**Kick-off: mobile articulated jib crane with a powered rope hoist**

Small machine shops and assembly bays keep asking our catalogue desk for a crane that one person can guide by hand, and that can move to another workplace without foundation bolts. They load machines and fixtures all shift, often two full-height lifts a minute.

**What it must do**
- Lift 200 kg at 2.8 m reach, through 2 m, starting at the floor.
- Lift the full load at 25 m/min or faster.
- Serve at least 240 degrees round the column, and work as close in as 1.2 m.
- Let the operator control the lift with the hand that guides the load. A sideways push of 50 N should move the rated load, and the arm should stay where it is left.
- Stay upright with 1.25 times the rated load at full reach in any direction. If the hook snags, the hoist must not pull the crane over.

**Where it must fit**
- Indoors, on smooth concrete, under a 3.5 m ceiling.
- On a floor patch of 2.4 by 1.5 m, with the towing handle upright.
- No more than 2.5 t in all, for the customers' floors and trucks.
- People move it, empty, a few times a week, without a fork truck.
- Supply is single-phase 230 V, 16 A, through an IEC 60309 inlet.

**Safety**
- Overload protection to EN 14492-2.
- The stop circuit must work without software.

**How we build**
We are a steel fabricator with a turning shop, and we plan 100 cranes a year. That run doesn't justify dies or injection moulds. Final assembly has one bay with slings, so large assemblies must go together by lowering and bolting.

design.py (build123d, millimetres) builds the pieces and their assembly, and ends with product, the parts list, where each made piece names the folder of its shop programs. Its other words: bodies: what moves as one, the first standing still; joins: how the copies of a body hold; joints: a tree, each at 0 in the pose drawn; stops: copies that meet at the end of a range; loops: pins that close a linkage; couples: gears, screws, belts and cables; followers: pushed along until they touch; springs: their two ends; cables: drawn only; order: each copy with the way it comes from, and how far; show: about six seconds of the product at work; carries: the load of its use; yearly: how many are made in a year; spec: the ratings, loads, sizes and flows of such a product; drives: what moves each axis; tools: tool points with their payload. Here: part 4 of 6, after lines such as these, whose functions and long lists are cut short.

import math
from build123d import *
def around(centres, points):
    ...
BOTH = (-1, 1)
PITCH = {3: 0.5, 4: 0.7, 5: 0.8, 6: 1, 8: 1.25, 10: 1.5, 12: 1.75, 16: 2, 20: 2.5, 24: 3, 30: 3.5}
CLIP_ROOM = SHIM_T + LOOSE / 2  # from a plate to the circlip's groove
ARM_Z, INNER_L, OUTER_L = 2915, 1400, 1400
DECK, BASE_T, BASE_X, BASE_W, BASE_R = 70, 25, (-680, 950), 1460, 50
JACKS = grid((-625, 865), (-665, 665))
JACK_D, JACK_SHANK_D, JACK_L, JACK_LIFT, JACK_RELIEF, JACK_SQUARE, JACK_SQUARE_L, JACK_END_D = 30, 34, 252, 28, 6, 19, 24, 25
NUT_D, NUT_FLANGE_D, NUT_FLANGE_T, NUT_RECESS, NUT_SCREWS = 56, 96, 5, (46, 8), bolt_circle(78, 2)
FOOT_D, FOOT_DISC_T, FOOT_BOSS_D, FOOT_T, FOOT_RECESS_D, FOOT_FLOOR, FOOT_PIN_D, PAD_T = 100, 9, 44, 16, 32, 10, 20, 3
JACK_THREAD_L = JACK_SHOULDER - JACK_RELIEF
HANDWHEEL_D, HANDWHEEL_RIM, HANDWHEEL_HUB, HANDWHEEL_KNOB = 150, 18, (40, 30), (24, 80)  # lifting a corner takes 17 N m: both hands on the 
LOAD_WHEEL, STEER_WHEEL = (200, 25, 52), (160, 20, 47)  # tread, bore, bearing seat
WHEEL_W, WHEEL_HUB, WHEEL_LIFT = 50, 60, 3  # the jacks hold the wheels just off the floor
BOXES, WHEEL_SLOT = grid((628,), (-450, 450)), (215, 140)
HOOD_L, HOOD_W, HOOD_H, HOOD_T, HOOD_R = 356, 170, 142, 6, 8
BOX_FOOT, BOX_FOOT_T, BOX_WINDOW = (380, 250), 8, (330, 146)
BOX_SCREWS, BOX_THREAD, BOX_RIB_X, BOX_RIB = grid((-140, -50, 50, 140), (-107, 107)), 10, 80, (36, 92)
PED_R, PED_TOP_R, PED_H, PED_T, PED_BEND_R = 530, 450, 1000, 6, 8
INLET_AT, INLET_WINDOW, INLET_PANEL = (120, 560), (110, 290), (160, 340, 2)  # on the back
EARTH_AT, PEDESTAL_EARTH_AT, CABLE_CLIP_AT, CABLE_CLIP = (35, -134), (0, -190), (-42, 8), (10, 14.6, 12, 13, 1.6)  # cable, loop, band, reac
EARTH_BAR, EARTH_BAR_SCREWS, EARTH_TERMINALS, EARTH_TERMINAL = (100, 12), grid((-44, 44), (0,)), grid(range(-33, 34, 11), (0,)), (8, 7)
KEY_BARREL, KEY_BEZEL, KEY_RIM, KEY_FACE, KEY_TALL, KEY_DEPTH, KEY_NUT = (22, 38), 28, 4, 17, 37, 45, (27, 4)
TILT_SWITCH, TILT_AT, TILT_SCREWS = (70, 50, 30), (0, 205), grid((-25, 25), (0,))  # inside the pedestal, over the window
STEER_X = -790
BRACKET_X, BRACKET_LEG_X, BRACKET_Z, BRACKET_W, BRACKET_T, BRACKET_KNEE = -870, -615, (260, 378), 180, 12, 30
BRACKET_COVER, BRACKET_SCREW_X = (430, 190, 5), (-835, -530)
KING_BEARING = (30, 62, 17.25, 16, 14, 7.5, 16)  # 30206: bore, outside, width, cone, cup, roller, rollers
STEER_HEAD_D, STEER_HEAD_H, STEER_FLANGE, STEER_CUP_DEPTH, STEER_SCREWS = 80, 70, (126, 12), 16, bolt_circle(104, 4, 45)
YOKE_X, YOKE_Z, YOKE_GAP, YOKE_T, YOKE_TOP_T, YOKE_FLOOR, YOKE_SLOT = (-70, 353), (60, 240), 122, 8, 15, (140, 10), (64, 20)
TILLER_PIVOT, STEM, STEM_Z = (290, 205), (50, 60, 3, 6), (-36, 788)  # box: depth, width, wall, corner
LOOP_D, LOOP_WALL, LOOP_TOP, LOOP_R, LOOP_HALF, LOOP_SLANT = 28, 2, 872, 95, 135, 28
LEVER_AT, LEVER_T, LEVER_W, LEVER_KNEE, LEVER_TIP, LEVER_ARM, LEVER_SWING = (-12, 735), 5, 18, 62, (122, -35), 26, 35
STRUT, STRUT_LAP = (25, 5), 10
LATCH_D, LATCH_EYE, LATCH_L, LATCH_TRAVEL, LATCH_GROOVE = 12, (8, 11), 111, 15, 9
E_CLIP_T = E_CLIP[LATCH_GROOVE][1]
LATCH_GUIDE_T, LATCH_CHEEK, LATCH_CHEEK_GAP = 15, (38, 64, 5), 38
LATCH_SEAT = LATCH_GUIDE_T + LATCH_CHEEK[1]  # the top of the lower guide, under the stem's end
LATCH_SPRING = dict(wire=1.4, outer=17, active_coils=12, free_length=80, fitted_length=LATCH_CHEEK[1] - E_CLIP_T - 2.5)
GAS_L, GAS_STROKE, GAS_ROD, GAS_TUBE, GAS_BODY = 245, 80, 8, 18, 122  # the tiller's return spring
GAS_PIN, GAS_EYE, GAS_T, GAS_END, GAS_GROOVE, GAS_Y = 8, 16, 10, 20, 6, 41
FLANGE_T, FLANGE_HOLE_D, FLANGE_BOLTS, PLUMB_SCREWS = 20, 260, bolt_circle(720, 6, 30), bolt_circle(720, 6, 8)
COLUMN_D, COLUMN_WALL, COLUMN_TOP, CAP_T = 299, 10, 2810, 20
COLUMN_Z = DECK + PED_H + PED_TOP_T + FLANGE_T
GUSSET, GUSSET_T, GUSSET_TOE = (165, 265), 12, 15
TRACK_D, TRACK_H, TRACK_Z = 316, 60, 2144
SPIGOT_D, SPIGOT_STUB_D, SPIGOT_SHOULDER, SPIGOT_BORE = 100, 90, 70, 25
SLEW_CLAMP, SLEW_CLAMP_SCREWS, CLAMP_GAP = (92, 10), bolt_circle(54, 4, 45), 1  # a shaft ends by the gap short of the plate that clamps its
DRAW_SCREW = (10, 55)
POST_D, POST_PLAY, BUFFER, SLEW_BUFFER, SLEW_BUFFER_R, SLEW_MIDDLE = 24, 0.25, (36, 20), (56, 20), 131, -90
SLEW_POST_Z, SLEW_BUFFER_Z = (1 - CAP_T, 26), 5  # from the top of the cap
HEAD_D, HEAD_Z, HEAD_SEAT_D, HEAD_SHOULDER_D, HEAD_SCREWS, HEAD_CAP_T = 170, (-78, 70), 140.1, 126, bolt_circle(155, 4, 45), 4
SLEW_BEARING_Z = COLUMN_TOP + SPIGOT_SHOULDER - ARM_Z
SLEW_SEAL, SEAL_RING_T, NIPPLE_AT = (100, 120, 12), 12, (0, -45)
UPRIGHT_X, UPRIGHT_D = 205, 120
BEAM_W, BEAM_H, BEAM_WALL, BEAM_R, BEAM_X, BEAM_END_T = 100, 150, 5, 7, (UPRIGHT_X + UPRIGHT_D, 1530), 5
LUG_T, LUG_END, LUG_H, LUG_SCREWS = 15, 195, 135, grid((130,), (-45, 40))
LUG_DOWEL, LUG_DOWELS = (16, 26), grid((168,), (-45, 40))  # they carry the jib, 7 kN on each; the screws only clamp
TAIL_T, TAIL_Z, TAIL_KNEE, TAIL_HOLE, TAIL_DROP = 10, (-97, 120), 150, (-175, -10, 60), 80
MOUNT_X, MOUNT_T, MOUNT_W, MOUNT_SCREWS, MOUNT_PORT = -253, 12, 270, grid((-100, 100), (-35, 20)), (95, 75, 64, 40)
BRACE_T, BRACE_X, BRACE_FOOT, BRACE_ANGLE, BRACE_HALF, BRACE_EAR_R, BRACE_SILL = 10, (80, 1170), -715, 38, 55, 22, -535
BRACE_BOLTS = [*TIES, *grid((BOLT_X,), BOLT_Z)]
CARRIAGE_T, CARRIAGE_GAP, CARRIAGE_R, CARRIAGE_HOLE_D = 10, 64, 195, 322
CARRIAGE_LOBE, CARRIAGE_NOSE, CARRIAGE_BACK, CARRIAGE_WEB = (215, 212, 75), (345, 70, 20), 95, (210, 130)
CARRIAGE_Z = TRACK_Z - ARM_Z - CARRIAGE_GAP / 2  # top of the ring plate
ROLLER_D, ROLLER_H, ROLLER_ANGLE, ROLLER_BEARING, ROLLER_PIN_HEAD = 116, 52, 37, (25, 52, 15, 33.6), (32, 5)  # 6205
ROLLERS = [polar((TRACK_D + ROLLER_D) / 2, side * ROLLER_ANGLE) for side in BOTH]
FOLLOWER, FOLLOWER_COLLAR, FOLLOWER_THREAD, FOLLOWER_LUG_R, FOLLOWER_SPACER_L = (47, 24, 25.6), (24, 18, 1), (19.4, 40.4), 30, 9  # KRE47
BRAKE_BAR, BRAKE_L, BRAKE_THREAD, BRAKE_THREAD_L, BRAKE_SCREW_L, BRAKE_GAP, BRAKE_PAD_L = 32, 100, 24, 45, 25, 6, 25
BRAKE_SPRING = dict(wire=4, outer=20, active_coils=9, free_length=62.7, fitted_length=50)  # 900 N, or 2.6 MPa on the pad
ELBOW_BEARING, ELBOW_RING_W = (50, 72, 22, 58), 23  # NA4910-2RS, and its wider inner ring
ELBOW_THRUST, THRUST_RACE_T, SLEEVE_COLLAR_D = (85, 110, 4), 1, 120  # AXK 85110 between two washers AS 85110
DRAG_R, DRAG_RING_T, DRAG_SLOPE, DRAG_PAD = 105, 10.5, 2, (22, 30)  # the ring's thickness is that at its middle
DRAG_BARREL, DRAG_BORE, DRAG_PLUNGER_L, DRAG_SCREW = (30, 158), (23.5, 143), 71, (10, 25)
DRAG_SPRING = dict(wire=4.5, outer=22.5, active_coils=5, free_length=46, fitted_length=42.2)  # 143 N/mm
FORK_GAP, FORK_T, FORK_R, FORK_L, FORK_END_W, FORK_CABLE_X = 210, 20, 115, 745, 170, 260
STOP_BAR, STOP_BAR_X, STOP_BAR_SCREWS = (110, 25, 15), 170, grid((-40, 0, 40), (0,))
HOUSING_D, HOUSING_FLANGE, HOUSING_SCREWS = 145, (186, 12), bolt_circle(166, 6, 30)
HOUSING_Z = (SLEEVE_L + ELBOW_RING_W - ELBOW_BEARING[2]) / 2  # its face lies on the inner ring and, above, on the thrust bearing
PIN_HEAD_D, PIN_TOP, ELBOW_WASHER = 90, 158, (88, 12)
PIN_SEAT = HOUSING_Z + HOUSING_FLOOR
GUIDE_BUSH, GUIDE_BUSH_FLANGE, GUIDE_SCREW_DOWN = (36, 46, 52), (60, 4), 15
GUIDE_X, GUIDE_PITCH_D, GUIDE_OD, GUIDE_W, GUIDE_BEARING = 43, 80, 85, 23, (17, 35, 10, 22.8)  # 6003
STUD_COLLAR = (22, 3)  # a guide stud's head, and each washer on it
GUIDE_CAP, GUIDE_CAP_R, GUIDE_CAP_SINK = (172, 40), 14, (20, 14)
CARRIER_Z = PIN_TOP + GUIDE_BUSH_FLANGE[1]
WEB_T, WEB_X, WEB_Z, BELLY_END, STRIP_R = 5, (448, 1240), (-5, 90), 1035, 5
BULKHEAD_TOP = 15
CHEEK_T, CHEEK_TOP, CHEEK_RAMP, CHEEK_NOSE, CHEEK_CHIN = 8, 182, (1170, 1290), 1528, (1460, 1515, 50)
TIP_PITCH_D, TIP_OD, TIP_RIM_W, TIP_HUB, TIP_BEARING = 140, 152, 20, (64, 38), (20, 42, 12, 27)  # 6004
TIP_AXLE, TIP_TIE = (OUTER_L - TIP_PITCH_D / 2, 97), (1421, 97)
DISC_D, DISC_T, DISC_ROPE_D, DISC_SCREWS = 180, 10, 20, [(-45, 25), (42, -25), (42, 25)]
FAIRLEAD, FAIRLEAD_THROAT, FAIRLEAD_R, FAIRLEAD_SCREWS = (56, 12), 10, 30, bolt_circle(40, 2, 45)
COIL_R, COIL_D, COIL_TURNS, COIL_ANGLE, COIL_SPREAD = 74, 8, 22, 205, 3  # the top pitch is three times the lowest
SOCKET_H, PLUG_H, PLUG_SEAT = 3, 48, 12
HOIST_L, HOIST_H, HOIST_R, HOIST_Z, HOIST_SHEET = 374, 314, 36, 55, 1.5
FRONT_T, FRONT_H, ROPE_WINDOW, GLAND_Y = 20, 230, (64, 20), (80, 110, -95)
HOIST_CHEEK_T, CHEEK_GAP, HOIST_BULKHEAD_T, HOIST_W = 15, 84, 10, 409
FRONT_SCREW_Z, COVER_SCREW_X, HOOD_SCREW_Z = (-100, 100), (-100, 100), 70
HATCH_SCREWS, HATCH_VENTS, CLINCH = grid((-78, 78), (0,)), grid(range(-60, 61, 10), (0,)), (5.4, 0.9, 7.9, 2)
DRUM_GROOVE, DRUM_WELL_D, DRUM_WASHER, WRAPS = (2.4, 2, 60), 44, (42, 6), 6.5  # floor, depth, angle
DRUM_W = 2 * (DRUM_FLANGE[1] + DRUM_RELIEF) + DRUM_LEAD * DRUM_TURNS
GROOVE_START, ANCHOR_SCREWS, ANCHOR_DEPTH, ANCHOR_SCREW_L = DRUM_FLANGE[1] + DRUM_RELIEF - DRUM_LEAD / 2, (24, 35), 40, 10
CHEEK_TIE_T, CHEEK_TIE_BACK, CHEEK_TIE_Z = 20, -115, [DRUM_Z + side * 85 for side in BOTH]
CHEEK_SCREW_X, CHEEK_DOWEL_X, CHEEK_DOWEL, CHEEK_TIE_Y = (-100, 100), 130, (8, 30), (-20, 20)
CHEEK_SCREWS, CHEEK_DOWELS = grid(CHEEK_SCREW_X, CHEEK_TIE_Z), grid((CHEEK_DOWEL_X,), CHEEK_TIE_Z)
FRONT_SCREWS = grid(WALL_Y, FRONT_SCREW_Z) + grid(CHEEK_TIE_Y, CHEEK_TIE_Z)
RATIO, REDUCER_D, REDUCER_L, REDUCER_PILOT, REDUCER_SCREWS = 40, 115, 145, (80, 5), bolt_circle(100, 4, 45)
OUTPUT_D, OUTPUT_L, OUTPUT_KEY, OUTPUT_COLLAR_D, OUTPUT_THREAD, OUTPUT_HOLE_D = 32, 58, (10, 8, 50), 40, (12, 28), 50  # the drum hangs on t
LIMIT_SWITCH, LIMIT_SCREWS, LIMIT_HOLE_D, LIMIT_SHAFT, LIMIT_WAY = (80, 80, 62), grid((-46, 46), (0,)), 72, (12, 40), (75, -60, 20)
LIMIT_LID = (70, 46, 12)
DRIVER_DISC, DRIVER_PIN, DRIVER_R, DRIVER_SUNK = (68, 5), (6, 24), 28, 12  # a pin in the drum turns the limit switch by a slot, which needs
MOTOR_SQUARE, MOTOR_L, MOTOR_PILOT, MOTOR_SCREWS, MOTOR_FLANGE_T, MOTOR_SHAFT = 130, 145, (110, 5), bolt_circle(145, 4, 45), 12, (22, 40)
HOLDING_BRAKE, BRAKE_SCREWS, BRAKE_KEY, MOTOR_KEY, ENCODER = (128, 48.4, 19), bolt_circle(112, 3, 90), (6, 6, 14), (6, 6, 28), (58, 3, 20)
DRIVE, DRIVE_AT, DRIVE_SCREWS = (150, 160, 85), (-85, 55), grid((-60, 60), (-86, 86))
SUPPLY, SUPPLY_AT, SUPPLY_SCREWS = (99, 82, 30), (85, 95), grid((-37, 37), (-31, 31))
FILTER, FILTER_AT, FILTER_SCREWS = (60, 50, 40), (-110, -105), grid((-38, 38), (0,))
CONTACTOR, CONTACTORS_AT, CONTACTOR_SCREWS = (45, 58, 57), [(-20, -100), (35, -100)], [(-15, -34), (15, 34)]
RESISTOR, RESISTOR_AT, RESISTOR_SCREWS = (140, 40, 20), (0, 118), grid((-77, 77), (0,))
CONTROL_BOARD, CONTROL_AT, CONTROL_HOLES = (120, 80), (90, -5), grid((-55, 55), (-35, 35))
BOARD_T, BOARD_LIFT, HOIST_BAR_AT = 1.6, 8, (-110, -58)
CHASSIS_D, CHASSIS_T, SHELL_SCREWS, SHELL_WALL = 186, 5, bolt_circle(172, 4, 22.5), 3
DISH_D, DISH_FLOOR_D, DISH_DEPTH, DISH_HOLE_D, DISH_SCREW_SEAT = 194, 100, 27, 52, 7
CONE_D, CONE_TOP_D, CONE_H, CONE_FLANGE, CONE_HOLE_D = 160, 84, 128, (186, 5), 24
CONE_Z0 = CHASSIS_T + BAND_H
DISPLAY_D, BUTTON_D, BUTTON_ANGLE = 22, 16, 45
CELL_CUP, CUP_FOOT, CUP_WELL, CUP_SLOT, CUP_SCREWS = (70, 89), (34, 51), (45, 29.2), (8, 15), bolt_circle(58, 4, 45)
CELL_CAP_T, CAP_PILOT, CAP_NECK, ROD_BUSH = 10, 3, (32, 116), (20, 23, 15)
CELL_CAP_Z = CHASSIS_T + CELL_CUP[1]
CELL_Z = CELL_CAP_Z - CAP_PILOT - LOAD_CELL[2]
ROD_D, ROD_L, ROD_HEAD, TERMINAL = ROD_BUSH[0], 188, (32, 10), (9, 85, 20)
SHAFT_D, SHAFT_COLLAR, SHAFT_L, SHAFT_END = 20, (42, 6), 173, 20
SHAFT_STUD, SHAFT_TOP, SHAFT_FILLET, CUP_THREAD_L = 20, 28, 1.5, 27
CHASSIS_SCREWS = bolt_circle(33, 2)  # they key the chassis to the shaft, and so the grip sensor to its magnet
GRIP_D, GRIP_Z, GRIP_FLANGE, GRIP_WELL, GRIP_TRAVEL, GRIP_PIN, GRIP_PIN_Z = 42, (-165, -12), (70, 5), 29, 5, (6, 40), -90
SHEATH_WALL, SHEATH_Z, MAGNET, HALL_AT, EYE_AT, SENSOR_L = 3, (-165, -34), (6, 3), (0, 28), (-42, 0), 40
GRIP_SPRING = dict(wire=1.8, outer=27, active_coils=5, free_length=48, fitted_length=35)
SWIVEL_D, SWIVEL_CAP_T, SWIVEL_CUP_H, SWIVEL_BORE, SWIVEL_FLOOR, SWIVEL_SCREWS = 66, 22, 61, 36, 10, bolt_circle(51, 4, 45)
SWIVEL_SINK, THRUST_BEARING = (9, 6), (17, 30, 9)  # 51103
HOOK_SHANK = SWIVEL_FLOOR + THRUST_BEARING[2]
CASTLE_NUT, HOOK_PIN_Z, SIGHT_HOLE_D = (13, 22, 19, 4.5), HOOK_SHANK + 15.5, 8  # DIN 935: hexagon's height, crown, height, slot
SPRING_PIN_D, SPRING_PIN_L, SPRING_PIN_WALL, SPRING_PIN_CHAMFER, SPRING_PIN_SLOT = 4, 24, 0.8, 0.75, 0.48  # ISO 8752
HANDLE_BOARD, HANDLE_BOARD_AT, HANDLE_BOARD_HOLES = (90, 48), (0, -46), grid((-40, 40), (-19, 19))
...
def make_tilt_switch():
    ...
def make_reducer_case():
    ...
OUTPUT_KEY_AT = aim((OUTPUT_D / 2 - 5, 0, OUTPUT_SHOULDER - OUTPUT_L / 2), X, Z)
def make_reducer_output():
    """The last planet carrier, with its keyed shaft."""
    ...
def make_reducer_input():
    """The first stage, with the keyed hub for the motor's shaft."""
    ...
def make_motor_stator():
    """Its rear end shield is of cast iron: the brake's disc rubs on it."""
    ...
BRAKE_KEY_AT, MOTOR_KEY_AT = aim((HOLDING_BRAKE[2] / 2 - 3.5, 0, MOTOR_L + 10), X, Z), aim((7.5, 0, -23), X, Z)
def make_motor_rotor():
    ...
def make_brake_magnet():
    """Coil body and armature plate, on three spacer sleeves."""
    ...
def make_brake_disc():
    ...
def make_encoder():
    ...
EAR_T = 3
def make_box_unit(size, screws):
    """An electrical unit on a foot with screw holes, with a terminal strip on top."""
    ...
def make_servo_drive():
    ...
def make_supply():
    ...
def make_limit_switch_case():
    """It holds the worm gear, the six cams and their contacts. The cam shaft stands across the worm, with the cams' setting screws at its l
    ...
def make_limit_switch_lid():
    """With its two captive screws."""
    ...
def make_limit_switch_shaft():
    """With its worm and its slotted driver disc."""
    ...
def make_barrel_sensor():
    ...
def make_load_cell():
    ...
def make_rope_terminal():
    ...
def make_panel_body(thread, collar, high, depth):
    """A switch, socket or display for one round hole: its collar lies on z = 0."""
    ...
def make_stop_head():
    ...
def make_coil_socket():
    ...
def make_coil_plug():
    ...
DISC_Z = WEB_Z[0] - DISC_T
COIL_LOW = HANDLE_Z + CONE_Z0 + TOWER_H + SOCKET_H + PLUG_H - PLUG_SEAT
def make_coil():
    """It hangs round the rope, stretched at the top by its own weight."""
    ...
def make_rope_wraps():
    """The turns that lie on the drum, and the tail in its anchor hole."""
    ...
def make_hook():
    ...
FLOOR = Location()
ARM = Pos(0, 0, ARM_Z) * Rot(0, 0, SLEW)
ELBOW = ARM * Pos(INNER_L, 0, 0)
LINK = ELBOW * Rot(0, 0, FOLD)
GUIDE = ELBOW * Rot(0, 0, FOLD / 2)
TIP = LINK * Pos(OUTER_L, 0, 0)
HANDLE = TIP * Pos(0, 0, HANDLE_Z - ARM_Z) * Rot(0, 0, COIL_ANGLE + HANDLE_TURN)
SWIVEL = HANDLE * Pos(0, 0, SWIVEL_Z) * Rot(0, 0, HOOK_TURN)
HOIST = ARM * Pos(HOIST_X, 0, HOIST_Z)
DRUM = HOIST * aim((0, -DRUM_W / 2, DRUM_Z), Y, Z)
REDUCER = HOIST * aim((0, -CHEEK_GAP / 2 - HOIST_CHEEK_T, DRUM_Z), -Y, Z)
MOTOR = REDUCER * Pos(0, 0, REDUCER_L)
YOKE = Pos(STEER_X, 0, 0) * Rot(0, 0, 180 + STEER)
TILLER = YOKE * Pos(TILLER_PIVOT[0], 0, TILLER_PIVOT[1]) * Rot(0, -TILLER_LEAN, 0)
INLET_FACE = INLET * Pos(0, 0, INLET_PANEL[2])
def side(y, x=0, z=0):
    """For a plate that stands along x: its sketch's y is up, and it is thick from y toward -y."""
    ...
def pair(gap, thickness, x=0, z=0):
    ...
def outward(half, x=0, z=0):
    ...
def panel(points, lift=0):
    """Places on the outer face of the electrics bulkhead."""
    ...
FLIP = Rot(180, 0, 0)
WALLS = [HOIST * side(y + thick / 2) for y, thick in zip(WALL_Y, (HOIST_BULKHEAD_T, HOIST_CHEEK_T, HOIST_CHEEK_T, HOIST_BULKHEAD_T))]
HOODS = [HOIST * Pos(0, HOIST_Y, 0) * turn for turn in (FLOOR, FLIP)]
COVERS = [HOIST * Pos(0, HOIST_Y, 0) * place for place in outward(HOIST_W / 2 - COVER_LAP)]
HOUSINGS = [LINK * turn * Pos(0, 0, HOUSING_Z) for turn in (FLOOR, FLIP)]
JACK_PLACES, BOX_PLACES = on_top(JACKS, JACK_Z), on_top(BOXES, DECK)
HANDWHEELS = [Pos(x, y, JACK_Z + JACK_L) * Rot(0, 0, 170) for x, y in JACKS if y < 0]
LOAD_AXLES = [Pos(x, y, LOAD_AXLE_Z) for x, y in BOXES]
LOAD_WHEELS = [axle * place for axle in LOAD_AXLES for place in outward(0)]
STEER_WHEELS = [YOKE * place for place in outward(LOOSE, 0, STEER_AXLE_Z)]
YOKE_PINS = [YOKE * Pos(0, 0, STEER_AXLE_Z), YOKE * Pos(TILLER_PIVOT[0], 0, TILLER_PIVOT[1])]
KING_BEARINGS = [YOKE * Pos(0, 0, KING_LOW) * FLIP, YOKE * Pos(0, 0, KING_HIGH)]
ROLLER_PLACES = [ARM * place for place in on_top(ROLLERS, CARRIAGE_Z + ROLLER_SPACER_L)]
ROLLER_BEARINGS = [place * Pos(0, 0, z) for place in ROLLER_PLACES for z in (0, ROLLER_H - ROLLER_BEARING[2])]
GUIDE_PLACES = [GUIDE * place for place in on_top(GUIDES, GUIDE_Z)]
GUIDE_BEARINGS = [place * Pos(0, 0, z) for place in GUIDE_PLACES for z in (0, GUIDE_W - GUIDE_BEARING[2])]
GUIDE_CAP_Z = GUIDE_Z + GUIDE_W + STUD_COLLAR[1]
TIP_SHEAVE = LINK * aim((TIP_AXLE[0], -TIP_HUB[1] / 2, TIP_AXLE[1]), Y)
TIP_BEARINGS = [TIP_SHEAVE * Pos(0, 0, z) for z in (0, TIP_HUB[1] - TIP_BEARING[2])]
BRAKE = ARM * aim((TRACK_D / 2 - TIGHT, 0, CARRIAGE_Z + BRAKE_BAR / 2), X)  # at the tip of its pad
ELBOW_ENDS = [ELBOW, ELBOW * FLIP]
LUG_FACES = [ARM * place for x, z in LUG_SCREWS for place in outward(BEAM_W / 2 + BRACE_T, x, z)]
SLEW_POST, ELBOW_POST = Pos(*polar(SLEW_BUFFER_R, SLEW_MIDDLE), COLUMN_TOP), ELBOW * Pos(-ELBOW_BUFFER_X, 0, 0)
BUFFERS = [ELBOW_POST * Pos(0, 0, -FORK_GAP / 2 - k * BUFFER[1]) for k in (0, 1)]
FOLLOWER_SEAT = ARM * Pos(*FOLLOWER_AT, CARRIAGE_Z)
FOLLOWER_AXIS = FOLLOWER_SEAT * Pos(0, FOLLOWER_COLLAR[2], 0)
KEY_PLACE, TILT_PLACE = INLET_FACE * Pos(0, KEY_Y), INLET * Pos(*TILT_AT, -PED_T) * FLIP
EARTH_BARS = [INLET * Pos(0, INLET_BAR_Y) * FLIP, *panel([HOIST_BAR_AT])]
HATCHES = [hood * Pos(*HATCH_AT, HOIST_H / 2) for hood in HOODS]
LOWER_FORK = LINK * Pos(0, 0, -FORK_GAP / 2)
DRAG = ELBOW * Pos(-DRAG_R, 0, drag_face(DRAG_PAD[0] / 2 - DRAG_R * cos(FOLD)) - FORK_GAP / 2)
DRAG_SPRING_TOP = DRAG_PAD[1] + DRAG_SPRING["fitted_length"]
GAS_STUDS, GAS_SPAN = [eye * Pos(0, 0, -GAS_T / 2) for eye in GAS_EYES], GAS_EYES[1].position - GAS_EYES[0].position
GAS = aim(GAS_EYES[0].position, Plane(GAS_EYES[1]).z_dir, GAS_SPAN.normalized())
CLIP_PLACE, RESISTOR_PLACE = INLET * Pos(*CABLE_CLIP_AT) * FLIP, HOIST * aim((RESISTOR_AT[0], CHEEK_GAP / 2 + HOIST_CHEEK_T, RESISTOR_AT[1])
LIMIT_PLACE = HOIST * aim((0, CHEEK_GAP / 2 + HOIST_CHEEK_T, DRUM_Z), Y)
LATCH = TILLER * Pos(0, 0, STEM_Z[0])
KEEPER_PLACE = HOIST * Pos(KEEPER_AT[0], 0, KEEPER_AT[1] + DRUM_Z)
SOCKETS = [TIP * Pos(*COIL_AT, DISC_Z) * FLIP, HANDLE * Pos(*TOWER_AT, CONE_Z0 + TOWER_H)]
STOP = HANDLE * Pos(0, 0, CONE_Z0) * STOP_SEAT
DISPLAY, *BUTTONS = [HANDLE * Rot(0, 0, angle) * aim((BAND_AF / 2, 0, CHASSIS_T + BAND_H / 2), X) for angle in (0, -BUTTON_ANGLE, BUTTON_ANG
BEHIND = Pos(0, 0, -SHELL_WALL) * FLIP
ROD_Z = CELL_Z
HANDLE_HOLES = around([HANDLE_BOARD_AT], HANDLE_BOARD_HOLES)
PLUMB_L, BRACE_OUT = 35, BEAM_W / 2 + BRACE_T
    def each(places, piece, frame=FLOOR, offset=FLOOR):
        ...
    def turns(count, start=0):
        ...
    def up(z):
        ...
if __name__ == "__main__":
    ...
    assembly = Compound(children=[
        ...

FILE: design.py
        *each(underneath(EARTH_BAR_SCREWS, -INLET_PANEL[2]), make_cap_screw(4, 12), EARTH_BARS[0]),  # Earth bar screw
        *each(on_top(EARTH_BAR_SCREWS, EAR_T), make_lock_nut(4), EARTH_BARS[0]),  # Earth bar nut
        KEY_PLACE * make_key_switch(),  # Key switch
        KEY_PLACE * up(-INLET_PANEL[2]) * FLIP * make_nut(KEY_BARREL[0], *KEY_NUT),  # Key switch nut
        TILT_PLACE * make_tilt_switch(),  # Tilt switch
        *each(underneath(TILT_SCREWS, -PED_T), make_button_screw(5, 16), TILT_PLACE),  # Tilt switch screw
        CLIP_PLACE * make_cable_clip(),  # Cable clip
        CLIP_PLACE * Pos(CABLE_CLIP[3], 0, CABLE_CLIP[4]) * make_button_screw(5, 12),  # Clip screw
        INLET_FACE * Pos(*CLIP_SCREW_AT) * make_lock_nut(5),  # Clip nut
        # Jacks
        *each(on_top(JACKS, DECK - BASE_T), make_jack_nut()),  # Jack nut
        *each(underneath(around(JACKS, NUT_SCREWS), DECK - BASE_T - NUT_FLANGE_T), make_countersunk_screw(6, 16)),  # Jack nut screw
        *each(JACK_PLACES, make_jack_screw(), offset=Rot(0, 0, 170)),  # Jack screw
        *each(on_top(JACKS, PAD_T), make_jack_foot()),  # Jack foot
        *each(on_top(JACKS, 0), make_jack_pad()),  # Jack pad
        *each(JACK_PLACES, make_circlip(FOOT_PIN_D), offset=up(-FOOT_FLOOR - 0.25) * FLIP),  # Foot circlip
        *each(HANDWHEELS, make_handwheel()),  # Handwheel
        *each(HANDWHEELS, make_button_screw(6, 16), offset=up(HANDWHEEL_HUB[1])),  # Handwheel screw
        # Wheel boxes
        *each(BOX_PLACES, make_box_foot()),  # Box foot
        *each(BOX_PLACES, make_wheel_hood(), offset=up(BOX_FOOT_T)),  # Wheel hood
        *each([box * turn for box in BOX_PLACES for turn in turns(2)], make_box_end(), offset=aim((HOOD_L / 2 - HOOD_T - 3, 0, BOX_FOOT_T), X)),  # Box end
        *each([box * turn * aim((way * BOX_RIB_X - BOX_FOOT_T / 2, HOOD_W / 2, BOX_FOOT_T), X) for box in BOX_PLACES for turn in turns(2) for way in BOTH], make_box_rib()),  # Box rib
        *each(on_top(around(BOXES, BOX_SCREWS), DECK + BOX_FOOT_T), make_cap_screw(10, 30)),  # Box screw
        *each(LOAD_AXLES, make_load_axle(), offset=side(0)),  # Load axle
        *each(LOAD_WHEELS, make_wheel(LOAD_WHEEL)),  # Load wheel
        *each(LOAD_WHEELS, make_wheel_bearings(LOAD_WHEEL)),  # Load wheel bearings
        *each(LOAD_WHEELS, make_axle_spacer(), offset=up(WHEEL_HUB)),  # Axle spacer
        *each(LOAD_WHEELS, make_shim(LOAD_WHEEL[1]), offset=up(HOOD_W / 2)),  # Axle shim
        *each(LOAD_WHEELS, make_circlip(LOAD_WHEEL[1]), offset=up(HOOD_W / 2 + CLIP_ROOM + 0.05)),  # Axle circlip
        # Steering and tiller
        *each(pair(BRACKET_W - 2 * BRACKET_T, BRACKET_T), make_bracket_cheek()),  # Bracket cheek
        Pos(STEER_X, 0, BRACKET_Z[0]) * make_bracket_floor(),  # Bracket floor
        aim((BRACKET_X, 0, sum(BRACKET_Z) / 2), X) * make_bracket_nose(),  # Bracket nose
        Pos(BRACKET_X, 0, BRACKET_Z[1]) * make_bracket_cover(),  # Bracket cover
        *each(on_top(COVER_SCREWS, BRACKET_Z[1] + BRACKET_COVER[2]), make_button_screw(6, 16)),  # Bracket screw
        Pos(STEER_X, 0, BRACKET_Z[0]) * make_steering_head(),  # Steering head
        *each(on_top(STEER_SCREWS, BRACKET_Z[0] + BRACKET_T), make_cap_screw(8, 25), Pos(STEER_X, 0)),  # Steering screw
        *each(KING_BEARINGS, make_taper_cup(KING_BEARING)),  # King bearing cup
        *each(KING_BEARINGS, make_taper_cone(KING_BEARING)),  # King bearing cone
        YOKE * up(YOKE_Z[1]) * make_king_pin(),  # King pin
        KING_BEARINGS[1] * up(KING_BEARING[2]) * make_washer(20),  # King washer
        KING_BEARINGS[1] * up(KING_BEARING[2] + WASHERS[20][2]) * make_lock_nut(20),  # King nut
        *each(pair(YOKE_GAP, YOKE_T), make_yoke_cheek(), YOKE),  # Yoke cheek
        YOKE * up(YOKE_Z[1] - YOKE_TOP_T) * make_yoke_top(),  # Yoke top
        YOKE * Pos(YOKE_X[1] - YOKE_T, 0, YOKE_Z[0]) * make_yoke_floor(),  # Yoke floor
        YOKE * aim((YOKE_X[1] - YOKE_T, 0, YOKE_Z[0]), X) * make_yoke_nose(),  # Yoke nose
        *each(YOKE_PINS, make_yoke_pin(), offset=side(0)),  # Yoke pin
        *each([pin * place for pin in YOKE_PINS for place in outward(YOKE_HALF)], make_shim(STEER_WHEEL[1])),  # Yoke shim
        *each([pin * place for pin in YOKE_PINS for place in outward(YOKE_HALF + CLIP_ROOM + 0.05)], make_circlip(STEER_WHEEL[1])),  # Yoke circlip
        *each(STEER_WHEELS, make_wheel(STEER_WHEEL)),  # Steering wheel
        *each(STEER_WHEELS, make_wheel_bearings(STEER_WHEEL)),  # Steering wheel bearings
        *each(outward(STEM[1] / 2 + 0.1), make_pin_spacer(), YOKE_PINS[1]),  # Pin spacer
        TILLER * make_tiller_stem(),  # Tiller stem
        TILLER * aim((0, 0, LOOP_TOP), X) * make_tiller_loop(),  # Tiller loop
        TILLER * side(STEM[1] / 2 + STRUT[1], 0, STEM_Z[1] - STRUT_LAP + STRUT_L / 2) * make_loop_strut(),  # Loop strut
        TILLER * up(STEM_Z[1]) * make_stem_plug(),  # Stem plug
        *each([FLOOR, up(-LATCH_SEAT)], make_latch_guide(), LATCH, up(-LATCH_GUIDE_T)),  # Latch guide
        *each(pair(LATCH_CHEEK_GAP, LATCH_CHEEK[2], z=LATCH_CHEEK[1] / 2 - LATCH_SEAT), make_latch_cheek(), LATCH),  # Latch cheek
        LATCH * make_latch_bolt(),  # Latch bolt
        LATCH * up(-LATCH_GUIDE_T - LATCH_SPRING["fitted_length"]) * make_spring(LATCH_SPRING),  # Latch spring
        LATCH * up(E_CLIP_T - LATCH_SEAT) * make_washer(12),  # Latch washer
        LATCH * up(-LATCH_SEAT) * Rot(0, 0, -90) * make_e_clip(LATCH_GROOVE),  # Latch clip
        GAS_STUDS[0] * make_yoke_stud(),  # Yoke stud
        GAS_STUDS[1] * make_tiller_stud(),  # Tiller stud
        GAS * make_gas_tube(),  # Gas spring tube
        GAS * Pos(GAS_SPAN.length - GAS_L, 0, 0) * make_gas_rod(),  # Gas spring rod
        *each(GAS_STUDS, make_e_clip(GAS_GROOVE), offset=up(GAS_CLIP_Z + 0.05) * Rot(0, 0, 180)),  # Stud clip
        TILLER * aim((-LEVER_T / 2, *LEVER_AT), X) * make_latch_lever(),  # Latch lever
        *each([aim((way * (STEM[0] / 2 - STEM[2] - 0.05), *LEVER_AT), -X * way) for way in BOTH], make_lever_spacer(), TILLER),  # Lever spacer
        TILLER * aim((STEM[0] / 2, *LEVER_AT), X) * make_button_screw(6, 60),  # Lever screw
        TILLER * aim((-STEM[0] / 2, *LEVER_AT), -X) * make_lock_nut(6),  # Lever nut
        # Column
        up(COLUMN_Z - FLANGE_T) * make_column_flange(),  # Column flange
        up(COLUMN_Z) * make_column_tube(),  # Column tube
        *each(turns(6), make_column_gusset(), offset=side(GUSSET_T / 2, COLUMN_D / 2, COLUMN_Z)),  # Column gusset
        up(TRACK_Z - TRACK_H / 2) * make_roller_track(),  # Roller track
        up(COLUMN_TOP - CAP_T) * make_column_cap(),  # Column cap
        up(COLUMN_TOP) * make_spigot(),  # Spigot
        *each(on_top(FLANGE_BOLTS, COLUMN_Z), make_washer(20)),  # Flange washer
        *each(on_top(FLANGE_BOLTS, COLUMN_Z + WASHERS[20][2]), make_cap_screw(20, 45)),  # Flange bolt
        *each(on_top(PLUMB_SCREWS, COLUMN_Z - FLANGE_T + PLUMB_L + 10), make_set_screw(12, PLUMB_L + 10)),  # Plumbing screw
        SLEW_POST * up(SLEW_POST_Z[0]) * make_slew_post(),  # Slew post
        SLEW_POST * up(SLEW_BUFFER_Z) * make_buffer_rubber(*SLEW_BUFFER),  # Slew buffer
        *each(BUFFERS, make_buffer_rubber(*BUFFER)),  # Buffer rubber
        # Head
        ARM * make_head_housing(),  # Head housing
        *each(pair(BEAM_W - 2 * LUG_T, LUG_T), make_head_lug(), ARM),  # Head lug
        *each(pair(BEAM_W, TAIL_T), make_tail_plate(), ARM),  # Tail plate
        ARM * aim((MOUNT_X, 0, 0), X) * make_hoist_mount(),  # Hoist mount
        ARM * up(SLEW_BEARING_Z) * make_spherical_outer_ring(),  # Slew bearing outer ring
        up(COLUMN_TOP + SPIGOT_SHOULDER) * make_spherical_inner_ring(),  # Slew bearing inner ring
        up(COLUMN_TOP + SPIGOT_TOP + CLAMP_GAP) * make_slew_clamp(),  # Slew clamp
        *each(on_top(SLEW_CLAMP_SCREWS, COLUMN_TOP + SPIGOT_TOP + CLAMP_GAP + SLEW_CLAMP[1]), make_hexagon_screw(*DRAW_SCREW)),  # Slew clamp screw
        ARM * up(HEAD_Z[0]) * make_seal_ring(),  # Seal ring
        ARM * up(HEAD_Z[0] - SEAL_RING_T) * make_lip_seal(*SLEW_SEAL),  # Slew seal
        *each(underneath(HEAD_SCREWS, HEAD_Z[0] - SEAL_RING_T), make_cap_screw(6, 25), ARM),  # Seal ring screw
        ARM * up(HEAD_Z[1]) * make_head_cap(),  # Head cap
        *each(on_top(HEAD_SCREWS, HEAD_Z[1] + HEAD_CAP_T), make_button_screw(6, 16), ARM),  # Head cap screw
        *each(HEAD_GLANDS, make_gland(), ARM),  # Head gland
        ARM * Pos(*NIPPLE_AT, HEAD_Z[1] + HEAD_CAP_T) * make_grease_nipple(),  # Grease nipple
        # Brace, carriage and inner link
        *each(pair(BEAM_W, BRACE_T), make_brace_plate(), ARM),  # Brace plate
        *each([side(BEAM_W / 2, x, z) for x, z in BRACE_BOLTS], make_tie(), ARM),  # Tie
        *each([aim((x, BRACE_OUT, z), Y) for x, z in BRACE_BOLTS], make_cap_screw(12, 140), ARM),  # Brace bolt
        *each([side(-BRACE_OUT, x, z) for x, z in BRACE_BOLTS], make_lock_nut(12), ARM),  # Brace nut
        *each([place for x, z in LUG_DOWELS for place in outward(BRACE_OUT - LUG_DOWEL[1], x, z)], make_pin(*LUG_DOWEL), ARM),  # Lug dowel
        *each(LUG_FACES, make_washer(12)),  # Lug washer
        *each(LUG_FACES, make_cap_screw(12, 30), offset=up(WASHERS[12][2])),  # Lug screw
        ARM * Pos(UPRIGHT_X + UPRIGHT_D / 2, 0, UPRIGHT_Z) * make_upright(),  # Upright
        ARM * Pos(UPRIGHT_X + UPRIGHT_D / 2, 0, BEAM_H / 2) * make_upright_cap(),  # Upright cap
        ARM * up(CARRIAGE_Z - CARRIAGE_T) * make_carriage_ring(),  # Carriage ring
        ARM * up(CARRIAGE_Z + CARRIAGE_GAP) * make_carriage_top(),  # Carriage top
        *each(pair(BEAM_W, CARRIAGE_T, CARRIAGE_WEB[0] + CARRIAGE_WEB[1] / 2, TRACK_Z - ARM_Z), make_carriage_web(), ARM),  # Carriage web
        *each(ROLLER_PLACES, make_roller()),  # Roller
        *each(ROLLER_BEARINGS, make_outer_ring(ROLLER_BEARING)),  # Roller bearing outer ring
        *each(ROLLER_BEARINGS, make_inner_ring(ROLLER_BEARING)),  # Roller bearing inner ring
        *each([place * end for place in ROLLER_PLACES for end in (up(-ROLLER_SPACER_L), up(ROLLER_H))], make_roller_spacer()),  # Roller spacer
        *each(ROLLER_PLACES, make_roller_sleeve(), offset=up(ROLLER_BEARING[2])),  # Roller sleeve
        *each(on_top(ROLLERS, UPRIGHT_Z), make_roller_pin(), ARM),  # Roller pin
        *each(underneath(ROLLERS, CARRIAGE_Z - CARRIAGE_T), make_shim(ROLLER_BEARING[0]), ARM),  # Roller shim
        *each(underneath(ROLLERS, CARRIAGE_Z - CARRIAGE_T - CLIP_ROOM - 0.05), make_circlip(ROLLER_BEARING[0]), ARM),  # Roller circlip
        FOLLOWER_SEAT * make_follower_stud(),  # Follower stud
        FOLLOWER_AXIS * up((FOLLOWER[2] - FOLLOWER[1] + 0.1) / 2) * make_follower_ring(),  # Follower ring
        FOLLOWER_SEAT * up(-CARRIAGE_T - FOLLOWER_SPACER_L) * make_follower_spacer(),  # Follower spacer
        FOLLOWER_AXIS * up(-CARRIAGE_T - FOLLOWER_SPACER_L) * FLIP * make_washer(20),  # Follower washer
        FOLLOWER_AXIS * up(-CARRIAGE_T - FOLLOWER_SPACER_L - WASHERS[20][2]) * FLIP * make_nut(20, *NUTS[20][:2]),  # Follower nut
        BRAKE * up(BRAKE_GAP) * make_brake_barrel(),  # Brake barrel
        BRAKE * make_brake_pad(),  # Brake pad
        BRAKE * up(BRAKE_PAD_L) * make_spring(BRAKE_SPRING),  # Brake spring
        BRAKE * up(BRAKE_PAD_L + BRAKE_SPRING["fitted_length"] + BRAKE_SCREW_L) * make_set_screw(BRAKE_THREAD, BRAKE_SCREW_L),  # Brake screw
        ELBOW * make_beam(),  # Beam
        ARM * aim((BEAM_X[1], 0, 0), X) * make_beam_end(),  # Beam end
        *each(BEAM_GLANDS, make_gland(), ARM),  # Beam gland
        ELBOW_POST * up(BEAM_H / 2 - ELBOW_POST_L) * make_elbow_post(),  # Elbow post
        # Elbow
        ELBOW * make_elbow_sleeve(),  # Elbow sleeve
        ELBOW * make_elbow_spacer(),  # Elbow spacer
        *each(ELBOW_ENDS, make_outer_ring(ELBOW_BEARING), offset=up(SLEEVE_SHOULDER)),  # Elbow bearing outer ring
        *each(ELBOW_ENDS, make_inner_ring((*ELBOW_BEARING[:2], ELBOW_RING_W, ELBOW_BEARING[3])), offset=up(HOUSING_Z - ELBOW_RING_W)),  # Elbow bearing inner ring
        ELBOW * up(THRUST_Z) * make_needle_thrust_cage(),  # Elbow thrust cage
        ELBOW * up(HOUSING_Z - THRUST_RACE_T) * make_flat_ring(*ELBOW_THRUST[:2], THRUST_RACE_T),  # Elbow thrust washer
        ELBOW * Pos(-DRAG_R, 0, BEAM_H / 2 - DRAG_BARREL[1]) * make_drag_barrel(),  # Drag barrel
        DRAG * make_pin(*DRAG_PAD),  # Drag pad
        DRAG * up(DRAG_PAD[1]) * make_spring(DRAG_SPRING),  # Drag spring
        DRAG * up(DRAG_SPRING_TOP) * make_drag_plunger(),  # Drag plunger
        DRAG * up(DRAG_SPRING_TOP + DRAG_PLUNGER_L + DRAG_SCREW[1]) * make_set_screw(*DRAG_SCREW),  # Drag screw
        LOWER_FORK * make_drag_ring(),  # Drag ring
        *each(DRAG_RING_SEATS, make_countersunk_screw(6, 25), LOWER_FORK),  # Drag ring screw
        *each(STOP_BARS, make_stop_bar(), LOWER_FORK),  # Stop bar
        *each([bar * place for bar in STOP_BARS for place in on_top(STOP_BAR_SCREWS, STOP_BAR[2])], make_cap_screw(8, 25), LOWER_FORK),  # Stop bar screw
        *each(HOUSINGS, make_elbow_housing()),  # Elbow housing
        *each([housing * place for housing in HOUSINGS for place in underneath(HOUSING_SCREWS, HOUSING_NECK)], make_cap_screw(8, 30)),  # Housing screw
        LINK * Rot(0, 0, -90) * make_elbow_pin(),  # Elbow pin
        LINK * FLIP * up(PIN_SEAT) * make_elbow_washer(),  # Elbow washer
        LINK * FLIP * up(PIN_SEAT + ELBOW_WASHER[1]) * make_cap_screw(16, 40),  # Elbow screw
        LINK * up(PIN_TOP) * Rot(0, 0, -90) * make_guide_bush(),  # Guide bush
        LINK * side(-GUIDE_SCREW_SEAT, 0, PIN_TOP - GUIDE_SCREW_DOWN) * make_cap_screw(8, 30),  # Guide keeper screw

        GUIDE * up(CARRIER_Z) * make_guide_carrier(),  # Guide carrier
        *each(on_top(GUIDES, CARRIER_Z), make_guide_stud(), GUIDE),  # Guide stud
        *each(GUIDE_PLACES, make_guide_sheave()),  # Guide sheave
        *each(GUIDE_BEARINGS, make_outer_ring(GUIDE_BEARING)),  # Guide bearing outer ring
        *each(GUIDE_BEARINGS, make_inner_ring(GUIDE_BEARING)),  # Guide bearing inner ring
        *each([place * up(z) for z in (GUIDE_BEARING[2], GUIDE_W, -STUD_COLLAR[1]) for place in GUIDE_PLACES], make_guide_washer()),  # Guide washer
        GUIDE * up(GUIDE_CAP_Z) * make_guide_cap(),  # Guide cap
        *each(on_top(GUIDES, GUIDE_CAP_Z + GUIDE_CAP[1] - GUIDE_CAP_SINK[1]), make_washer(8), GUIDE),  # Guide cap washer
        *each(on_top(GUIDES, GUIDE_CAP_Z + GUIDE_CAP[1] - GUIDE_CAP_SINK[1] + WASHERS[8][2]), make_cap_screw(8, 40), GUIDE),  # Guide cap screw
        # Outer link
        *each([up(FORK_GAP / 2), up(-FORK_GAP / 2 - FORK_T)], make_fork_plate(), LINK),  # Fork plate
        *each(pair(STRIP_W, WEB_T), make_web(), LINK),  # Web
        LINK * Pos(sum(SPINE_X) / 2, 0, WEB_Z[1] - WEB_T) * make_spine_strip(),  # Spine strip
        LINK * Pos(BELLY_END, 0, WEB_Z[0]) * make_belly_strip(),  # Belly strip
        LINK * aim((WEB_X[0], 0, (BULKHEAD_TOP - FORK_GAP / 2) / 2), X) * make_link_bulkhead(),  # Link bulkhead
        *each(pair(BEAM_W, CHEEK_T), make_tip_cheek(), LINK),  # Tip cheek
        LINK * Pos(FORK_CABLE_X, 0, -FORK_GAP / 2) * make_gland(),  # Fork gland
        TIP_SHEAVE * make_tip_sheave(),  # Tip sheave
        *each(TIP_BEARINGS, make_outer_ring(TIP_BEARING)),  # Tip bearing outer ring
        *each(TIP_BEARINGS, make_inner_ring(TIP_BEARING)),  # Tip bearing inner ring
        TIP_SHEAVE * up(TIP_BEARING[2]) * make_tip_sleeve(),  # Tip sleeve
        *each(outward(TIP_HUB[1] / 2 + 0.1, *TIP_AXLE), make_pin_spacer(), LINK),  # Pin spacer
        LINK * side(0, *TIP_AXLE) * make_tip_pin(),  # Tip pin
        *each(outward(BEAM_W / 2 + CHEEK_T, *TIP_AXLE), make_shim(TIP_BEARING[0]), LINK),  # Tip shim
        *each(outward(BEAM_W / 2 + CHEEK_T + CLIP_ROOM + 0.05, *TIP_AXLE), make_circlip(TIP_BEARING[0]), LINK),  # Tip circlip
        LINK * side(BEAM_W / 2, *TIP_TIE) * make_tie(),  # Tie
        LINK * aim((TIP_TIE[0], BEAM_W / 2 + CHEEK_T, TIP_TIE[1]), Y) * make_cap_screw(12, 140),  # Tip bolt
        LINK * side(-BEAM_W / 2 - CHEEK_T, *TIP_TIE) * make_lock_nut(12),  # Tip nut
        TIP * up(DISC_Z) * make_coil_disc(),  # Coil disc
        *each(underneath(DISC_SCREWS, DISC_Z), make_button_screw(5, 16), TIP),  # Disc screw
        TIP * up(DISC_Z) * make_fairlead(),  # Fairlead
        *each(underneath(FAIRLEAD_SCREWS, DISC_Z - FAIRLEAD[1]), make_countersunk_screw(5, 20), TIP),  # Fairlead screw
        *each(SOCKETS, make_coil_socket()),  # Coil socket
        *each(SOCKETS, make_coil_plug(), offset=up(SOCKET_H)),  # Coil plug
        TIP * up(COIL_LOW - ARM_Z) * Rot(0, 0, COIL_ANGLE) * make_coil(),  # Coiled cable
        # Hoist
        HOIST * aim((WALL_FRONT, 0, 0), X) * make_hoist_front(),  # Hoist front
        *each([aim((MOUNT_X + MOUNT_T, y, z), X) for y, z in MOUNT_SCREWS], make_cap_screw(12, 30), ARM),  # Mount screw
        *each([aim((HOIST_L / 2, y, z), X) for y, z in FRONT_SCREWS], make_countersunk_screw(6, 35), HOIST),  # Front screw
        *each([aim((MOUNT_X, y, MOUNT_PORT[1]), X) for y in GLAND_Y], make_gland(), ARM),  # Hoist gland
        WALLS[0] * make_motor_bulkhead(),  # Motor bulkhead
        WALLS[1] * make_gear_cheek(),  # Gear cheek
        WALLS[2] * make_bearing_cheek(),  # Bearing cheek
        *each([up(z - CHEEK_TIE_T / 2) for z in CHEEK_TIE_Z], make_cheek_tie(), HOIST),  # Cheek tie
        *each([place for x, z in CHEEK_SCREWS for place in outward(CHEEK_GAP / 2 + HOIST_CHEEK_T, x, z)], make_cap_screw(8, 35), HOIST),  # Cheek screw
        *each([place for x, z in CHEEK_DOWELS for place in outward(CHEEK_GAP / 2 + HOIST_CHEEK_T - CHEEK_DOWEL[1], x, z)], make_pin(*CHEEK_DOWEL), HOIST),  # Cheek dowel
        WALLS[3] * make_electrics_bulkhead(),  # Electrics bulkhead
        *each(HOODS, make_hoist_hood()),  # Hoist hood
        *each(HOODS, make_button_screw(5, 12), offset=aim((-HOIST_L / 2, 0, HOOD_SCREW_Z), -X)),  # Hood screw
        *each(HATCHES, make_hoist_hatch()),  # Hoist hatch
        *each([hatch * place for hatch in HATCHES for place in underneath(HATCH_SCREWS, -HOIST_SHEET)], make_clinch_nut()),  # Hatch nut
        *each([hatch * place for hatch in HATCHES for place in on_top(HATCH_SCREWS, HOIST_SHEET)], make_button_screw(4, 8)),  # Hatch screw
        *each(COVERS, make_hoist_cover()),  # Hoist cover
        *each([cover * aim((x, way * COVER_SEAT, COVER_SCREW_IN), Y * way) for cover in COVERS for x in COVER_SCREW_X for way in BOTH], make_button_screw(5, 16)),  # Cover screw
        REDUCER * make_reducer_case(),  # Reducer case
        REDUCER * make_reducer_output(),  # Reducer output
        REDUCER * make_reducer_input(),  # Reducer input
        *each(underneath(REDUCER_SCREWS, -HOIST_CHEEK_T), make_countersunk_screw(10, 30), REDUCER),  # Reducer screw
        MOTOR * make_motor_stator(),  # Motor stator
        MOTOR * make_motor_rotor(),  # Motor rotor
        *each(on_top(MOTOR_SCREWS, MOTOR_FLANGE_T), make_cap_screw(8, 25), MOTOR),  # Motor screw
        MOTOR * MOTOR_KEY_AT * make_key(*MOTOR_KEY),  # Motor key
        MOTOR * BRAKE_KEY_AT * make_key(*BRAKE_KEY),  # Brake key
        MOTOR * up(MOTOR_L) * make_brake_disc(),  # Holding brake disc
        MOTOR * up(MOTOR_L) * make_brake_magnet(),  # Holding brake magnet
        MOTOR * up(MOTOR_L + HOLDING_BRAKE[1]) * make_encoder(),  # Encoder
        *each(on_top(BRAKE_SCREWS, MOTOR_L + HOLDING_BRAKE[1] + ENCODER[1]), make_cap_screw(6, 60), MOTOR),  # Encoder screw
        REDUCER * OUTPUT_KEY_AT * make_key(*OUTPUT_KEY),  # Drum key
        DRUM * make_drum(),  # Drum
        DRUM * make_rope_wraps(),  # Rope wraps
        *each(ANCHOR_PLACES, make_set_screw(6, ANCHOR_SCREW_L), DRUM),  # Anchor screw
        DRUM * up(DRUM_HUB_L) * make_drum_washer(),  # Drum washer
        DRUM * up(DRUM_HUB_L + DRUM_WASHER[1]) * make_cap_screw(OUTPUT_THREAD[0], 30),  # Drum screw
        DRUM * Pos(*DRIVER_AT, DRUM_W - DRIVER_SUNK) * make_pin(*DRIVER_PIN),  # Driver pin
        LIMIT_PLACE * make_limit_switch_case(),  # Limit switch case
        LIMIT_PLACE * make_limit_switch_shaft(),  # Limit switch shaft
        LIMIT_PLACE * aim((0, LIMIT_SWITCH[1] / 2, LIMIT_LID[1] / 2 + 2 * EAR_T), Y) * make_limit_switch_lid(),  # Limit switch lid
        *each(on_top(LIMIT_SCREWS, EAR_T), make_cap_screw(4, 12), LIMIT_PLACE),  # Limit switch screw
        KEEPER_PLACE * side(0) * make_keeper_roller(),  # Keeper roller
        KEEPER_PLACE * side(CHEEK_GAP / 2) * make_keeper_pin(),  # Keeper pin
        *each(outward(CHEEK_GAP / 2 + HOIST_CHEEK_T), make_cap_screw(6, 25), KEEPER_PLACE),  # Keeper screw
        *each(panel([DRIVE_AT]), make_servo_drive()),  # Servo drive
        *each(panel([FILTER_AT]), make_box_unit(FILTER, FILTER_SCREWS)),  # Mains filter
        *each(panel(CONTACTORS_AT), make_box_unit(CONTACTOR, [(x, -y) for x, y in CONTACTOR_SCREWS])),  # Contactor
        *each(panel(PANEL_M4, EAR_T), make_cap_screw(4, 12)),  # Unit screw
        RESISTOR_PLACE * make_box_unit(RESISTOR, RESISTOR_SCREWS),  # Braking resistor
        *each(on_top(RESISTOR_SCREWS, EAR_T), make_cap_screw(4, 12), RESISTOR_PLACE),  # Resistor screw
        *each(panel([SUPPLY_AT]), make_supply()),  # Power supply
        *each(on_top(around([SUPPLY_AT], SUPPLY_SCREWS), HOIST_BULKHEAD_T), make_cap_screw(3, 14), WALLS[3]),  # Supply screw
        *each(panel([CONTROL_AT], BOARD_LIFT), make_control_board()),  # Control board
        *each(panel(around([CONTROL_AT], CONTROL_HOLES)) + [HANDLE * place for place in on_top(HANDLE_HOLES, CHASSIS_T)], make_tube(6, 1.4, BOARD_LIFT)),  # Board spacer
        *each(panel(around([CONTROL_AT], CONTROL_HOLES)) + [HANDLE * place for place in on_top(HANDLE_HOLES, CHASSIS_T)], make_cap_screw(3, 16), offset=up(BOARD_LIFT + BOARD_T)),  # Board screw
        # Handle
        HANDLE * make_chassis(),  # Handle chassis
        HANDLE * Pos(*HANDLE_BOARD_AT, CHASSIS_T + BOARD_LIFT) * make_handle_board(),  # Handle board
        *each(on_top(CHASSIS_SCREWS, CHASSIS_T), make_countersunk_screw(4, 10), HANDLE),  # Chassis screw
        HANDLE * up(CELL_Z) * make_load_cell(),  # Load cell
        HANDLE * up(CHASSIS_T) * make_cell_cup(),  # Cell cup
        HANDLE * up(CELL_CAP_Z) * make_cell_cap(),  # Cell cap
        *each(on_top(CUP_SCREWS, CELL_CAP_Z + CELL_CAP_T), make_cap_screw(6, 20), HANDLE),  # Cell cap screw
        HANDLE * make_load_shaft(),  # Load shaft
        HANDLE * up(ROD_Z) * make_anchor_rod(),  # Anchor rod
        *each([up(-CAP_PILOT), up(CAP_NECK[1] - ROD_BUSH[2])], make_flat_ring(*ROD_BUSH), HANDLE * up(CELL_CAP_Z)),  # Rod bush
        HANDLE * up(ROD_Z + ROD_L) * make_rope_terminal(),  # Rope terminal
        HANDLE * up(ROD_Z + ROD_L) * make_thin_nut(10),  # Terminal nut
        HANDLE * Pos(*HALL_AT, GRIP_Z[1] + GRIP_TRAVEL + 2) * make_barrel_sensor(),  # Grip sensor
        HANDLE * Pos(*EYE_AT, -DISH_DEPTH + 2) * make_barrel_sensor(),  # Hand sensor
        *each(on_top([HALL_AT, EYE_AT], CHASSIS_T), make_nut(12, 17, 4), HANDLE),  # Sensor nut
        HANDLE * up(CHASSIS_T) * make_band(),  # Handle band
        HANDLE * make_dish(),  # Handle dish
        HANDLE * up(CONE_Z0) * make_cone(),  # Handle cone
        *each(underneath(SHELL_SCREWS, -DISH_SCREW_SEAT), make_tapping_screw(25), HANDLE),  # Dish screw
        *each(on_top(SHELL_SCREWS, CONE_Z0 + CONE_FLANGE[1]), make_tapping_screw(16), HANDLE),  # Cone screw
        DISPLAY * make_panel_body(DISPLAY_D, 29, 6, 30),  # Display
        DISPLAY * BEHIND * make_nut(DISPLAY_D, 26, 2.5),  # Display nut
        *each(BUTTONS, make_panel_body(BUTTON_D, 18, 2, 26)),  # Mode button
        STOP * make_panel_body(BUTTON_D, 20, 5, 30),  # Stop switch
        STOP * make_stop_head(),  # Stop mushroom
        *each([*BUTTONS, STOP, SOCKETS[1]], make_nut(BUTTON_D, 19, 2.5), offset=BEHIND),  # Panel nut
        HANDLE * make_grip(),  # Grip
        HANDLE * up(SHEATH_Z[0]) * make_sheath(),  # Grip sheath
        HANDLE * Pos(*HALL_AT, GRIP_Z[1] - MAGNET[1]) * make_pin(*MAGNET),  # Grip magnet
        HANDLE * aim((-GRIP_PIN[1] / 2, 0, GRIP_PIN_Z), X) * make_pin(*GRIP_PIN),  # Grip dowel
        *each([up(GRIP_WELLS[1]), up(-SHAFT_L)], make_spring(GRIP_SPRING), HANDLE),  # Grip spring
        SWIVEL * make_swivel_cup(),  # Swivel cup
        SWIVEL * up(SWIVEL_CUP_H) * make_swivel_cap(),  # Swivel cap
        *each(on_top(SWIVEL_SCREWS, SWIVEL_CUP_H + SWIVEL_CAP_T - SWIVEL_SINK[1]), make_cap_screw(5, 25), SWIVEL),  # Swivel screw
        SWIVEL * aim((8 + 20, 0, SWIVEL_CUP_H + SWIVEL_CAP_T / 2), X) * make_set_screw(8, 20),  # Swivel lock screw
        SWIVEL * up(SWIVEL_FLOOR) * make_thrust_housing_washer(),  # Thrust housing washer
        SWIVEL * up(HOOK_SHANK) * FLIP * make_thrust_shaft_washer(),  # Thrust shaft washer
        SWIVEL * up(HOOK_SHANK) * make_castle_nut(),  # Hook nut
        SWIVEL * aim((SPRING_PIN_L / 2, 0, HOOK_PIN_Z), X) * make_spring_pin_pin(),  # Hook pin
        SWIVEL * make_hook(),  # Hook
    ])


# ======== Pieces

GREY, BLACK, BLUE, CREAM = "#c9d3da paint", "black paint", "#1240c0 plastic", "#e6dfc8 plastic"
BRIGHT, DARK, ZINC, SHELL, RUBBER = "bright steel", "blackened steel", "zinc steel", "black plastic", "black rubber"
S235, S355, C45, CHROME_MOLY = "mild steel S235", "structural steel S355", "steel C45", "alloy steel 42CrMo4"
ALUMINIUM, BRONZE, ACETAL = "aluminium 6061-T6", "phosphor bronze", "acetal (POM)"


def made(material, finish, *names, **words):
    return {name: {"folder": name.lower().replace(" ", "_"), "material": material, "finish": finish, **words} for name in names}


def standard(size, *names, finish=DARK):
    return {name: {"bought": size, "finish": finish} for name in names}


def unit(title, material, finish, grams, **words):
    """grams: of each of the unit's pieces, by name."""
    return {name: {"bought": title, "material": material, "finish": finish, "grams": mass, **words} for name, mass in grams.items()}


def thread(male, diameter, pitch, start, end, points=((0, 0),)):
    return [{"male": male, "d": diameter, "pitch": pitch, "from": [x, y, start], "to": [x, y, end]} for x, y in points]


def tapped(size, start, end, points=((0, 0),)):
    return thread(False, size, PITCH[size], start, end, points)


REDUCER_NAME, MOTOR_NAME = "planetary reducer 40:1, two stages, 115 frame, 230 N m, output on taper rollers for 6 kN", "AC servo motor 230 V 1.5 kW, 3000 rpm, 4.8 N m, 130 frame"
FOLLOWER_NAME = "cam follower KRE47, 47 x 24, M20 x 1.5 stud with eccentric collar"
LIMIT_NAME = "geared cam limit switch 8:1, six positive-break NC contacts, 250 V 3 A, with driver disc"
GAS_NAME, KEY_NAME = "gas spring with eyes 8/18, stroke 80, length 245, 600 N", "panel key switch 22 mm, 3 positions, spring return, two NO contacts, 24 V 3 A"
STOP_NAME, COIL_NAME = "latching mushroom stop switch 16 mm, 24 V, two NC contacts", "coiled PUR cable 9 x 0.34 mm2 with two moulded M16 plugs"

PIECES = {
    **made(S235, GREY, "Base plate", "Pedestal rib", "Pedestal top", "Pedestal half", "Pedestal inlet half", "Inlet panel", "Box foot", "Wheel hood", "Box end", "Box rib",
           "Bracket cheek", "Bracket floor", "Bracket nose", "Bracket cover", "Yoke cheek", "Yoke top", "Yoke floor", "Yoke nose", "Head cap", "Stop bar"),
    **made(S235, "mild steel", "Ballast slab"),
    **made(S235, BLACK, "Tiller stem", "Tiller loop", "Loop strut", "Latch guide", "Latch cheek", "Jack foot"),
    **made(S235, "#7a1c16 paint", "Latch lever"),
    **made(S235, ZINC, "Axle spacer", "Pin spacer", "Lever spacer", "Roller spacer", "Roller sleeve", "Follower spacer", "Tip sleeve", "Drum washer", "Guide washer", "Tie", "Drag plunger"),
    **made(S355, GREY, "Steering head", "Column flange", "Column tube", "Column gusset", "Column cap", "Spigot", "Slew post", "Elbow post", "Head housing", "Head lug", "Tail plate", "Hoist mount",
           "Brace plate", "Upright", "Upright cap", "Carriage ring", "Carriage top", "Carriage web", "Brake barrel", "Beam", "Beam end", "Elbow sleeve",
           "Fork plate", "Web", "Spine strip", "Belly strip", "Link bulkhead", "Tip cheek", "Drag barrel", "Yoke stud"),
    **made(S355, BLACK, "Tiller stud"),
    **made(C45, "chrome", "Roller"),
    **made("stainless steel 304", "stainless steel", "Drag ring", "Roller track"),
    **made(S355, DARK, "Elbow washer", "Slew clamp"),
    **made(C45, BRIGHT, "Elbow spacer", "Guide stud", "Drum"),
    **made(C45, ZINC, "Load axle", "Roller pin", "Tip pin", "Keeper pin"),
    **made(CHROME_MOLY, ZINC, "Yoke pin", "Latch bolt"),
    **made(CHROME_MOLY, GREY, "King pin"),
    **made(C45, GREY, "Elbow housing", "Guide carrier"),
    **made(C45, DARK, "Swivel cup", "Cell cap"),
    **made(C45, DARK, "Cell cup", threads=tapped(SHAFT_STUD, 0, CUP_THREAD_L)),
    **made(CHROME_MOLY, DARK, "Fairlead"),
    **made(C45, DARK, "Anchor rod", threads=tapped(10, ROD_L, ROD_L - TERMINAL[2])),
    **made(C45, DARK, "Jack screw", threads=thread(True, JACK_D, PITCH[JACK_D], 0, JACK_THREAD_L)),
    **made(BRONZE, "bronze", "Jack nut", threads=tapped(JACK_D, NUT_FLOOR, BASE_T)),
    **made(C45, DARK, "Swivel cap", threads=tapped(16, -2, SWIVEL_CAP_T)),
    **made(CHROME_MOLY, BRIGHT, "Load shaft", threads=thread(True, 16, PITCH[16], -SHAFT_L - 4, -SHAFT_L - SHAFT_END) + thread(True, SHAFT_STUD, PITCH[SHAFT_STUD], 4, SHAFT_TOP)),
    **made(CHROME_MOLY, BRIGHT, "Elbow pin"),
    **made(BRONZE, "bronze", "Guide bush"),
    **made(ALUMINIUM, GREY, "Seal ring"),
    **made(ALUMINIUM, "black anodised aluminium", "Hoist front", "Motor bulkhead", "Gear cheek", "Bearing cheek", "Cheek tie", "Electrics bulkhead", "Coil disc"),
    **made(ALUMINIUM, "black anodised aluminium", "Handle chassis", threads=thread(False, 12, 1, 0, CHASSIS_T, [HALL_AT, EYE_AT])),
    **made("aluminium 5052-H32", BLACK, "Hoist hood", "Hoist hatch"),
    **made(ACETAL, CREAM, "Guide sheave", "Tip sheave"),
    **made("PA6", CREAM, "Guide cap"),
    **made("PA6", SHELL, "Grip"),
    **made(ACETAL, SHELL, "Keeper roller"),
    **made("phenolic laminate", "brown plastic", "Brake pad"),
    **made("rubber NBR", RUBBER, "Jack pad"),
    **made("ABS V0", BLUE, "Hoist cover"),
    **made("PETG", BLUE, "Handle band"),
    **made("PETG", SHELL, "Handle dish", "Handle cone"),
    **made("spring steel", "spring steel", "Latch spring", "Grip spring", "Brake spring", "Drag spring"),
    **made("FR4", "green plastic", "Control board", "Handle board"),
    **standard("ISO4762 M3x14", "Supply screw"), **standard("ISO4762 M3x16", "Board screw"),
    **standard("ISO4762 M4x12", "Earth bar screw", "Isolator screw", "Unit screw", "Resistor screw", "Limit switch screw"), **standard("ISO4762 M4x16", "Inlet screw"),
    **standard("ISO4762 M5x25", "Swivel screw"),
